Brow artists lay out both eyebrows before tinting or permanent make-up. They need the start, arch and end of each brow in golden proportion, and two brow starts equally far from the middle of the nose. Doing this with a ruler takes several measurements per client, and the two sides often differ.

We need a hand-held golden ratio divider with four points. At any opening, the third point must divide the distance between the two outer ones as 1.618 to 1. The fourth must halve the smaller part. All four must stand in one straight line. The user holds the tool with both hands, sets it on one brow and carries it to the other without losing the setting. Skin must stay visible around the points, which work close to the eyes.

The tool is wiped with alcohol after each client, and is taken apart now and then for thorough cleaning. Lost fasteners should be replaceable from ordinary metric stock. It travels in a flat case.

| Target | Limit |
|---|---|
| Volume | 3,000 a year |
| Cost ex works, first-year tooling included | €15 |
| Outer span | 50 to 150 mm |
| Ratio, over that whole span | 1.618 ± 0.01 |
| Fourth point off the middle of the smaller part | 0.3 mm at most |
| Holding | own weight doesn't move it, held by either outer point's side |
| Force at an outer point to change the opening | 2 N at most |
| Squeeze on the outer points, fully closed | 20 N, no lasting bend |
| Closed size | 200 x 60 x 12 mm |
| Mass | 45 g at most |
| Millimetre rule on the tool | at least 60 mm |
| Points, seen from above | radius at least 1 mm |
| Dismantling | hand tools only |

# The design

**What the brief comes down to**

Three things pull against each other. The ratio must hold at small openings, where any linkage is nearly flat and magnifies play. The setting must survive being carried, yet yield to 2 N. And everything must be thin and light, although someone will squeeze it shut with 20 N.

**1. One linkage that carries the ratio**

Two crossed legs with an off-centre pivot give 1.618 to 1, but the large gap is at one end and the small gap at the other, so the user would have to place the tool twice. Geared slides on a beam would put the points in line, but add slots that trap pigment.

I choose a rhombus of bars. Two arms meet at apex A and end in tips 1 and 3. A window arm, pivoted at C on the first arm, is kept parallel to the second by a cross link from D to F. Tip 2 then always lies on the line from tip 1 to tip 3.

The arms are 170 mm, the rhombus sides 65 mm and the window arm 105 mm. 105/65 = 1.615, which uses 0.003 of the 0.01 allowed and keeps round dimensions for the jig. The next set up in this proportion (204 mm arms) breaks the 200 mm limit. The next one down (136 mm) would cover the span too, but leaves 84 mm instead of 105 mm beyond the last pivot for rule, fingers and a view of the brow.

**2. A fourth point that needs no adjustment**

The centre pointer pivots at B and E, halfway along two sides of the rhombus, so it stays midway between the window arm and the outer arm. Its length is 170 − 32.5 = 137.5 mm, which puts its tip in line. It is one bar more than the linkage needs, and moves freely only if the hole spacings match. All bars are therefore reamed in one jig.

**3. Two layers, and bars narrow enough to close**

The scale arm and the cross link are parallel and lie below. The other three bars are parallel and lie above. Every pivot joins one lower to one upper bar, so all six stacks are equal and need no spacers.

The upper bars stop the tool by meeting edge to edge. With 8 mm bars that happens at asin(8/32.5) = 14.2°, a span of 340 × sin 7.1° = 42 mm. Bars 10 mm wide would stop at 53 mm and miss the 50 mm target. The 8 mm also seats a 7 mm washer.

**4. Sheet that springs back**

The bars are hard-rolled 301 stainless, 0.8 mm thick. They weigh about 29 g and the hardware 8 g. Sheet of 1.2 mm would bring the tool to 52 g; 1.0 mm gives 44 g, with almost nothing in hand. I take 0.8 mm, at which the arms bend easily across their plane. At the 4.5 mm hole, 3.5 mm of metal is left: 1,000 MPa × 3.5 × 0.8²/6 / 105 mm = 3.6 N at a tip before an arm kinks. Soft 304, at about 230 MPa, would kink at 0.8 N.

**5. Pivots with little slack**

An M3 screw in a 3.2 mm hole has 0.2 mm of play. I estimate that tip 2 wanders about 22 times the play at a 50 mm span, so that would be over 4 mm. Each pivot therefore runs on a turned bush: 4.49 mm in a 4.5 H7 hole at A, C, D and F, and 3.99 mm in 4 H7 at B and E. The play is 0.004 to 0.028 mm. The bushes are nickel silver, which doesn't gall on stainless.

**6. A setting held by drag**

A clamping knob needs a free hand, and both are busy. In place of a screw head it would also have to be under 3.5 mm high to stay within 12 mm. So all six pivots drag.

Screw and dome nut are tightened hard on the bush's ends. The bush leaves 0.4 mm for a wave washer that is 0.6 mm high when free, which presses with 17 N (20 N at B and E). Each upper bar turns between the bush's flange and a 0.25 mm nylon washer. With two faces at about 2.7 mm radius and friction of 0.15 to 0.3, the force at a tip is 2 × 0.15 × 108 N × 2.7/170 = 0.5 N, up to 1.0 N. Nobody sets it by feel, so it returns after cleaning.

At 0.6 Nm an M3 screw pulls about 0.6/(0.18 × 0.003) = 1.1 kN. On the 5.1 mm² left by a countersunk nut that is 216 MPa, against a yield of about 400 MPa.

**7. Seeing the skin, and not scratching it**

Past E the pointer narrows to a 3.5 mm finger. The window arm has a 3.5 mm wide window behind its tip. All tips have a 1.5 mm radius and a sighting line about 10 mm long (7 mm on the window arm), and the edges of the bars and of the window are polished to R 0.15. The scale arm carries 70 mm of ticks along both edges. At spans below about 100 mm the window arm covers part of the inner row; the outer row stays clear.

**Making 3,000 a year**

- **Bars:** four blanking dies (the two long arms share an outline) at an assumed €3,000 each would add €4 to every tool in the first year, over a quarter of the cost aim. The marks need a laser anyway, so it engraves and cuts each bar from bright sheet in one set-up: marks (none on the cross link), then holes and window, then outline.
- **Holes:** cut 0.3 mm under size, then reamed and countersunk in the jig. The small countersinks clear the flange root on the upper bars and lead every bar onto its bushes.
- **Edges:** polished on a mop, since the arms are too slender to tumble. The bars are then passivated.
- **Bushes:** turned from 6 mm bar, with journal, flange face and nut seat in one chucking. The length from flange to seat is held within 0.02 mm.
- **Bought:** ISO 7380 screws, M3 x 5 and M2.5 x 5, with a dry polyamide locking patch; DIN 1587 dome nuts, which cover the screw ends; nylon and wave washers.

**Assembly, face down**

1. Stand the six screws on their heads in a fixture and drop a bush on each, flange first.
2. Lay on the outer arm, the centre pointer and the window arm, marked side down.
3. Add the nylon washers, then the scale arm and the cross link.
4. Add the wave washers and the dome nuts. Tighten M3 to 0.6 Nm and M2.5 to 0.35 Nm.
5. Check drag, ratio and centring at three openings.

**Check against the brief**

| Target | Verdict |
|---|---|
| Span 50 to 150 mm | Met: closes to 42 mm, opens far past 150 mm |
| Ratio 1.618 ± 0.01 | **Missed.** Nominally 1.615, but 0.01 mm of play gives an estimated 1.59 to 1.65 at 50 mm, and is within limits only from about 100 mm. With the loosest fit it is just outside even at 150 mm. Before release, the plain bushes at A, C, D and F must give way to ones that take up the play in both bars, at a higher cost; those at B and E stay, since the surplus pointer could bind without play. Ratio and drag must then be tested from 50 to 150 mm, as both still hang on how well the hole spacings match. The model still has the plain bushes at A, C, D and F |
| Centring 0.3 mm | To be tested: exact on paper, doubtful at small spans with the loosest fit |
| Holds its own weight | To be tested. Weakest washers and lowest friction give 0.3 N; all 37 g acting at mid-arm would ask 0.18 N |
| 2 N to move | To be tested: 1.2 N estimated at most |
| 20 N squeeze | To be tested, and doubtful. The edges that meet take 20 × 170/31.5 = 108 N between them. Bending stress beside the hole at C is about 300 MPa, but a rigidly held 105 mm arm twists aside near 28 N, and the pivots hold it less rigidly. The load at which it twists on the real pivots must be worked out; if that is short of 20 N, the bars must go to 1.0 mm |
| Closed size | Met: 174 x 47 x 10.2 mm, within 200 x 60 x 12 mm |
| Mass | Met: 37 g of 45 g |
| Rule | Met: 70 mm for 60 mm |
| Tip radius | Met: 1.5 mm on all four, for 1 mm |
| Dismantling, metric stock | Hand tools met: 2 and 1.5 mm keys, 5.5 and 5 mm spanners. Stock not shown: a plain screw fits, but lacks the locking patch, so whether it stays tight must be tested |
| Alcohol | Materials chosen for it; drag after repeated wiping to be tested |
| €15 | Not costed; due before release, with the new bushes. Served by having no dies, one sheet thickness and bought hardware |

Three more weak spots stay open. The bush wall is only 0.645 mm, and about 1.1 Nm on a countersunk M3 nut can crush its seat. A spanner easily gives that, so the wall must grow or a torque driver go with the tool. The thin arms kink at 3.6 N across their plane; the buyer must say whether that is enough, or the bars go to 1.0 mm. The patched screws are consumables, good for an estimated five dismantlings, which the buyer has yet to agree to.

design.py (build123d, millimetres) builds the pieces and their assembly, and ends with product, the parts list, where each made piece names the folder of its shop programs. Its other words: bodies: what moves as one, the first standing still; joints: a tree, each at 0 in the pose drawn; holds_by: the pair that keeps a setting, or hand, or load; flexible: thin and springy; stops: copies that meet at the end of a range; loops: pins that close a linkage; order: each copy with the way it comes from, and how far; show: about six seconds of the product at work; yearly: how many are made in a year; spec: the ratings, loads, sizes and flows of such a product.

FILE: design.py
"""Four-point golden ratio divider: five flat bars on six friction pivots, folded, standing on its dome nuts."""

from math import asin, cos, degrees, radians, sin, tan

from build123d import *


# Linkage: 170 : 105 : 65 are Fibonacci lengths, so the window arm's tip divides the span as 1.615 to 1
ARM = 170  # apex to an outer tip
LINK = 65  # side of the rhombus
HALF = LINK / 2  # the centre pointer halves two sides of it
WINDOW_ARM = ARM - LINK
POINTER = ARM - HALF

# Bars
WIDTH = 8
THICK = 0.8
EDGE_R = 0.15  # polished round
TIP_R = 1.5
TIP_ANGLE = 12  # each flank
BLEND_R = 15
NECK_START, NECK_END = LINK + 0.5, LINK + 12  # the centre pointer narrows to its finger
FINGER_W = 3.5
FINGER_ANGLE = 2
WINDOW_START, WINDOW_END = LINK + 5.5, WINDOW_ARM - 6
WINDOW_W = 3.5
WINDOW_ANGLE = 18
WINDOW_CORNER_R, WINDOW_POINT_R = 0.8, 0.4

# Laser marks, one beam wide
MARK_W = 0.15
MARK_DEPTH = 0.05
SIGHT = 10  # sighting line at each tip
RULE = 70
RULE_START = 77.5  # from the apex
RULE_W = WIDTH - 2 * EDGE_R  # the ticks leave the edges whole
TICK_PITCH, TICK_GROUP = 1, 5  # every fifth tick is long
TICK_SHORT, TICK_LONG = 1.3, 2

# Standard parts, by thread
M3, M25 = 3, 2.5
HEAD = {M3: (5.7, 1.65, 0.25, 2), M25: (4.7, 1.4, 0.2, 1.5)}  # ISO 7380: diameter, height, rim, key
NUT = {M3: (5.5, 2.4, 5.2, 6, 3.6), M25: (5, 2, 4.8, 5, 3)}  # DIN 1587: flats, hexagon, dome, height, thread
NUT_CHAMFER = 30
SOCKET_CHAMFER = 0.2
SCREW_LENGTH = 5  # fills the nut's hexagon, and ends 0.55 or more off its dome's floor
THREAD_LOCK = "polyamide locking patch"  # on each screw; dry, so that nothing creeps into a pivot and it still comes apart
TORQUE = {M3: 0.6, M25: 0.35}  # Nm on the nuts, the patch's drag included; loads a bush to about half its yield at most

# Pivots: both bars run on a bush. Screw and nut are tightened on its ends, so its length alone sets the drag
PIVOT = {M3: 4.5, M25: 4}
PIVOT_MOUTH = {M3: 4.7, M25: 4.2}  # countersunk to clear the root of the flange
PLAY = 0.01  # off the bush (g7); close, since the flat rhombus multiplies it at the tips
WASHER_D, WASHER_BORE = 7, {M3: 4.6, M25: 4.1}  # friction and wave washers
FRICTION_T = 0.25  # nylon, between the bars
WAVE_T, WAVE_FREE, WAVE_GAP = 0.25, 0.6, 0.4  # strip, free and fitted height
WAVE_FORCE = {M3: 17, M25: 20}  # N as fitted: up to 1 N of drag at a tip
LAYER = THICK + FRICTION_T
FLANGE_D, FLANGE_T = {M3: 5.7, M25: 5}, 0.3  # the ring under each head
BUSH_BORE = {M3: 3.2, M25: 2.7}  # ISO 273 fine
BUSH_SHANK = WAVE_GAP + LAYER + THICK  # held to 0.02
BUSH_LENGTH = BUSH_SHANK + FLANGE_T
BUSH_EDGE = 0.1  # lead-in and root radius
BASE_HOLES = {0: M3, HALF: M25, LINK: M3}  # place and screw of each pivot: scale arm and cross link
ARM_HOLES = {0: M3, LINK: M3}  # outer arm and window arm
POINTER_HOLES = {0: M25, LINK: M25}

OPENING = 14.5
FOLDED = degrees(asin(WIDTH / HALF))  # the upper bars meet edge to edge
SHUT, WIDE = FOLDED - OPENING, 180 - FOLDED - OPENING
BASE_Z = NUT[M3][3] + WAVE_GAP
HEAD_SEAT = BUSH_LENGTH - WAVE_GAP  # above the lower bars' underside
STEP = Vector(HALF, 0).rotate(Axis.Z, OPENING)
A, D = Vector(0, 0, BASE_Z), Vector(LINK, 0, BASE_Z)
B, C, E, F = A + STEP, A + 2 * STEP, D + STEP, D + 2 * STEP
CORNERS, MIDDLES = (A, C, D, F), (B, E)  # M3 and M2.5 pivots


def arm_outline(length, width=WIDTH, angle=TIP_ANGLE, neck=()):
    """A round root about the origin, and flanks that run from the width into a blunt tip."""
    slant = radians(angle)
    tip_x, tip_y = length - TIP_R * (1 - sin(slant)), TIP_R * cos(slant)
    shoulder = (tip_x - (width / 2 - tip_y) / tan(slant), width / 2)
    with BuildSketch() as outline:
        with BuildLine():
            FilletPolyline((0, WIDTH / 2), *neck, shoulder, (tip_x, tip_y), radius=BLEND_R)
            mirror(about=Plane.XZ)
            ThreePointArc((0, WIDTH / 2), (-WIDTH / 2, 0), (0, -WIDTH / 2))
            ThreePointArc((tip_x, tip_y), (length, 0), (tip_x, -tip_y))
        make_face()
    return outline.sketch


def plain_bar(outline, holes):
    with BuildPart() as bar:
        with BuildSketch():
            add(outline)
        extrude(amount=THICK)
        fillet(bar.edges().filter_by(Plane.XY), EDGE_R)
        for x, thread in holes.items():
            with Locations((x, 0, THICK)):
                CounterSinkHole(PIVOT[thread] / 2, PIVOT_MOUTH[thread] / 2, counter_sink_angle=90)
    return bar.part


def sighted_bar(outline, holes, length):
    with BuildPart() as bar:
        add(plain_bar(outline, holes))
        with BuildSketch(Plane.XY.offset(THICK)):
            with Locations((length - SIGHT / 2, 0)):
                Rectangle(SIGHT, MARK_W)
        extrude(amount=-MARK_DEPTH, mode=Mode.SUBTRACT)
    return bar.part


def make_scale_arm():
    with BuildPart() as arm:
        add(sighted_bar(arm_outline(ARM), BASE_HOLES, ARM))
        with BuildSketch(Plane.XY.offset(THICK)):
            with Locations((RULE_START + RULE / 2, 0)):
                for pitch, tick in ((TICK_PITCH, TICK_SHORT), (TICK_GROUP * TICK_PITCH, TICK_LONG)):
                    with GridLocations(pitch, RULE_W - tick, RULE // pitch + 1, 2):
                        Rectangle(MARK_W, tick)
        extrude(amount=-MARK_DEPTH, mode=Mode.SUBTRACT)
    return arm.part


def make_outer_arm():
    return sighted_bar(arm_outline(ARM), ARM_HOLES, ARM)


def make_centre_pointer():
    neck = [(NECK_START, WIDTH / 2), (NECK_END, FINGER_W / 2)]
    return sighted_bar(arm_outline(POINTER, FINGER_W, FINGER_ANGLE, neck), POINTER_HOLES, POINTER)


def make_window_arm():
    side = WINDOW_W / 2
    shoulder = WINDOW_END - side / tan(radians(WINDOW_ANGLE))
    with BuildSketch() as window:
        Polygon((WINDOW_START, -side), (shoulder, -side), (WINDOW_END, 0), (shoulder, side), (WINDOW_START, side), align=None)
        fillet(window.vertices().group_by(Axis.X)[1], BLEND_R)
        fillet(window.vertices().group_by(Axis.X)[0], WINDOW_CORNER_R)
        fillet(window.vertices().group_by(Axis.X)[-1], WINDOW_POINT_R)
    with BuildSketch() as outline:
        add(arm_outline(WINDOW_ARM))
        add(window.sketch, mode=Mode.SUBTRACT)
    return sighted_bar(outline.sketch, ARM_HOLES, WINDOW_ARM)


def make_cross_link():
    with BuildSketch() as outline:
        SlotCenterPoint((HALF, 0), (LINK, 0), WIDTH)  # as wide as the arms all along
    return plain_bar(outline.sketch, BASE_HOLES)


def make_bush(thread):
    with BuildPart() as bush:
        with BuildSketch():
            Circle((PIVOT[thread] - PLAY) / 2)
        extrude(amount=BUSH_SHANK)
        with BuildSketch(Plane.XY.offset(BUSH_SHANK)):
            Circle(FLANGE_D[thread] / 2)
        extrude(amount=FLANGE_T)
        fillet(bush.edges().filter_by(GeomType.CIRCLE).group_by(Axis.Z)[1].sort_by(SortBy.RADIUS)[0], BUSH_EDGE)
        chamfer(bush.edges().sort_by(Axis.Z)[0], BUSH_EDGE)
        Hole(BUSH_BORE[thread] / 2)
    return bush.part


def ring(thread, height):
    with BuildPart() as piece:
        with BuildSketch():
            Circle(WASHER_D / 2)
            Circle(WASHER_BORE[thread] / 2, mode=Mode.SUBTRACT)
        extrude(amount=height)
    return piece.part


def make_friction_washer(thread):
    return ring(thread, FRICTION_T)


def make_wave_washer(thread):
    """One bow, at its free height: its middle lies on the nut, and its ends stand into the bar that they press."""
    rise = WAVE_FREE - WAVE_T
    bow = ((WASHER_D / 2) ** 2 + rise**2) / (2 * rise)
    with BuildPart() as washer:
        add(ring(thread, WAVE_FREE))
        with BuildSketch(Plane.XZ):
            with Locations((0, bow)):
                Circle(bow)
                Circle(bow - WAVE_T, mode=Mode.SUBTRACT)
        extrude(amount=WASHER_D, both=True, mode=Mode.INTERSECT)
    return washer.part


def make_screw(thread):
    head, height, rim, key = HEAD[thread]
    mouth = key / 2 + SOCKET_CHAMFER
    with BuildPart() as screw:
        with BuildSketch(Plane.XZ):
            with BuildLine():
                side = Polyline((0.7 * key, height), (mouth, height), (0, height - mouth / 2), (0, -SCREW_LENGTH),
                                (thread / 2, -SCREW_LENGTH), (thread / 2, 0), (head / 2, 0), (head / 2, rim))
                RadiusArc(side @ 0, side @ 1, head / 2)
            make_face()
        revolve(axis=Axis.Z)
        with BuildSketch(Plane.XY.offset(height)):
            RegularPolygon(key / 2, 6, major_radius=False)
        extrude(amount=-0.6 * height, mode=Mode.SUBTRACT)
    return screw.part


def make_dome_nut(thread):
    flats, hexagon, dome, height, depth = NUT[thread]
    with BuildPart() as nut:
        with BuildSketch():
            RegularPolygon(flats / 2, 6, major_radius=False)
        extrude(amount=hexagon)
        with BuildSketch(Plane.XZ):  # a double cone chamfers the corners
            slope = tan(radians(NUT_CHAMFER))
            rise = flats / 2 * slope
            Polygon((0, -rise), (flats / 2 + hexagon / 2 / slope, hexagon / 2), (0, hexagon + rise), align=None)
        revolve(axis=Axis.Z, mode=Mode.INTERSECT)
        with BuildSketch(Plane.XZ):
            with BuildLine():
                side = Polyline((0, height), (0, 0), (dome / 2, 0), (dome / 2, height - dome / 2))
                RadiusArc(side @ 0, side @ 1, dome / 2)
            make_face()
        revolve(axis=Axis.Z)
        with Locations(Plane.XY.reverse()):
            Hole(thread / 2, depth)
    return nut.part


def at(pivot, height):
    return Pos(pivot) * Pos(Z=height)


def copies(name, *numbers):
    return [f"{name}-{n}" for n in numbers]


def wave_washer_name(thread):
    return (f"single-wave spring washer {WASHER_BORE[thread]} x {WASHER_D} x {WAVE_T}, "
            f"free height {WAVE_FREE}, {WAVE_FORCE[thread]} N at {WAVE_GAP}")


if __name__ == "__main__":
    bush, small_bush = make_bush(M3), make_bush(M25)
    washer, small_washer = make_friction_washer(M3), make_friction_washer(M25)
    wave, small_wave = make_wave_washer(M3), make_wave_washer(M25)
    screw, small_screw = make_screw(M3), make_screw(M25)
    nut, small_nut = make_dome_nut(M3), make_dome_nut(M25)
    assembly = Compound(children=[
        at(A, 0) * Rot(Z=OPENING) * make_scale_arm(),  # Scale arm-1
        at(D, 0) * Rot(Z=OPENING) * make_cross_link(),  # Cross link-1
        at(A, LAYER) * make_outer_arm(),  # Outer arm-1
        at(B, LAYER) * make_centre_pointer(),  # Centre pointer-1
        at(C, LAYER) * make_window_arm(),  # Window arm-1
        *[at(p, -WAVE_GAP) * bush for p in CORNERS],  # Bush
        *[at(p, -WAVE_GAP) * small_bush for p in MIDDLES],  # Small bush
        *[at(p, THICK) * washer for p in CORNERS],  # Friction washer
        *[at(p, THICK) * small_washer for p in MIDDLES],  # Small friction washer
        *[at(p, -WAVE_GAP) * Rot(Z=OPENING) * wave for p in CORNERS],  # Wave washer
        *[at(p, -WAVE_GAP) * Rot(Z=OPENING) * small_wave for p in MIDDLES],  # Small wave washer
        *[at(p, HEAD_SEAT) * screw for p in CORNERS],  # Screw
        *[at(p, HEAD_SEAT) * small_screw for p in MIDDLES],  # Small screw
        *[at(p, -WAVE_GAP) * Rot(X=180) * nut for p in CORNERS],  # Dome nut
        *[at(p, -WAVE_GAP) * Rot(X=180) * small_nut for p in MIDDLES],  # Small dome nut
    ])

UP, DOWN = [0, 0, 1], [0, 0, -1]
STRIP = {"material": "stainless spring steel 301", "finish": "polished stainless steel"}  # hard-rolled, so that the thin bars spring back
STEEL = {"material": "stainless steel 304", "finish": "polished stainless steel"}
SPRING = {"material": "stainless spring steel 301", "finish": "stainless steel"}
NYLON = {"material": "PA6", "finish": "dark grey plastic"}
BEARING = {"material": "nickel silver", "finish": "nickel silver"}  # white like the bars, and doesn't gall on them

product = {
    "name": "Four-point golden ratio divider",
    "yearly": 3000,
    "pieces": {
        "Scale arm": {"folder": "scale_arm", **STRIP},
        "Outer arm": {"folder": "outer_arm", **STRIP},
        "Centre pointer": {"folder": "centre_pointer", **STRIP},
        "Window arm": {"folder": "window_arm", **STRIP},
        "Cross link": {"folder": "cross_link", **STRIP},
        "Bush": {"folder": "bush", **BEARING},
        "Small bush": {"folder": "small_bush", **BEARING},
        "Friction washer": {"bought": f"nylon shim washer {WASHER_BORE[M3]} x {WASHER_D} x {FRICTION_T}", **NYLON},
        "Small friction washer": {"bought": f"nylon shim washer {WASHER_BORE[M25]} x {WASHER_D} x {FRICTION_T}", **NYLON},
        "Wave washer": {"bought": wave_washer_name(M3), "flexible": True, **SPRING},
        "Small wave washer": {"bought": wave_washer_name(M25), "flexible": True, **SPRING},
        "Screw": {"bought": f"ISO7380 M3x{SCREW_LENGTH} with {THREAD_LOCK}", **STEEL},
        "Small screw": {"bought": f"ISO7380 M2.5x{SCREW_LENGTH} with {THREAD_LOCK}", **STEEL},
        "Dome nut": {"bought": "DIN1587 M3", **STEEL},
        "Small dome nut": {"bought": "DIN1587 M2.5", **STEEL},
    },
    # Screw, bush and nut are one tight pin, which the wave washer keeps with the lower bar;
    # each upper bar turns between the flange and the nylon washer
    "bodies": {
        "scale arm": ["Scale arm-1"],
        "outer arm": ["Outer arm-1"],
        "centre pointer": ["Centre pointer-1"],
        "window arm": ["Window arm-1"],
        "cross link": [
            "Cross link-1",
            *copies("Screw", 3, 4), *copies("Bush", 3, 4), *copies("Dome nut", 3, 4),
            "Small screw-2", "Small bush-2", "Small dome nut-2",
            *copies("Friction washer", 3, 4), *copies("Wave washer", 3, 4), "Small friction washer-2", "Small wave washer-2",
        ],
    },
    "joints": [
        {"name": "open", "type": "hinge", "on": "scale arm", "moves": "outer arm", "at": list(A), "axis": DOWN,
         "range": [SHUT, WIDE], "holds_by": ["Friction washer-1", "Outer arm-1"]},
        {"name": "pointer", "type": "hinge", "on": "scale arm", "moves": "centre pointer", "at": list(B), "axis": DOWN,
         "range": [SHUT, WIDE], "holds_by": ["Small friction washer-1", "Centre pointer-1"]},
        {"name": "window", "type": "hinge", "on": "scale arm", "moves": "window arm", "at": list(C), "axis": DOWN,
         "range": [SHUT, WIDE], "holds_by": ["Friction washer-2", "Window arm-1"]},
        {"name": "link", "type": "hinge", "on": "outer arm", "moves": "cross link", "at": list(D), "axis": UP,
         "range": [SHUT, WIDE], "holds_by": ["Friction washer-3", "Outer arm-1"]},
    ],
    "loops": [
        {"between": ["cross link", "window arm"], "at": list(F), "axis": UP},
        {"between": ["cross link", "centre pointer"], "at": list(E), "axis": UP},
    ],
    "stops": [{"joint": "open", "at": end, "between": [arm, "Centre pointer-1"]} for end in (SHUT, WIDE) for arm in ("Outer arm-1", "Window arm-1")],
    # Built face down: the screws stand on their heads, and the bushes on them guide all that follows
    "order": [
        {"put": copies("Screw", 1, 2, 3, 4) + copies("Small screw", 1, 2)},
        {"put": copies("Bush", 1, 2, 3, 4) + copies("Small bush", 1, 2), "from": DOWN, "travel": 10},
        {"put": ["Outer arm-1"], "from": DOWN, "travel": 10},
        {"put": ["Centre pointer-1"], "from": DOWN, "travel": 10},
        {"put": ["Window arm-1"], "from": DOWN, "travel": 10},
        {"put": copies("Friction washer", 1, 2, 3, 4) + copies("Small friction washer", 1, 2), "from": DOWN, "travel": 10},
        {"put": ["Scale arm-1", "Cross link-1"], "from": DOWN, "travel": 10},
        {"put": copies("Wave washer", 1, 2, 3, 4) + copies("Small wave washer", 1, 2), "from": DOWN, "travel": 10},
        {"put": copies("Dome nut", 1, 2, 3, 4), "from": DOWN, "travel": 10, "newton_metres": TORQUE[M3]},
        {"put": copies("Small dome nut", 1, 2), "from": DOWN, "travel": 10, "newton_metres": TORQUE[M25]},
    ],
    "show": [
        {"move": {"open": 25}, "seconds": 1.5},
        {"move": {"open": 8}, "seconds": 1},
        {"move": {"open": 80}, "seconds": 2},
        {"move": {"open": 0}, "seconds": 2},
    ],
    "spec": {
        "size": [ARM + WIDTH / 2, None, BASE_Z + HEAD_SEAT + HEAD[M3][1]],
        "grams": 37,
        "loads": [{"joint": "open", "newtons": 20}],  # fingers squeezing the tips against a stop
    },
}
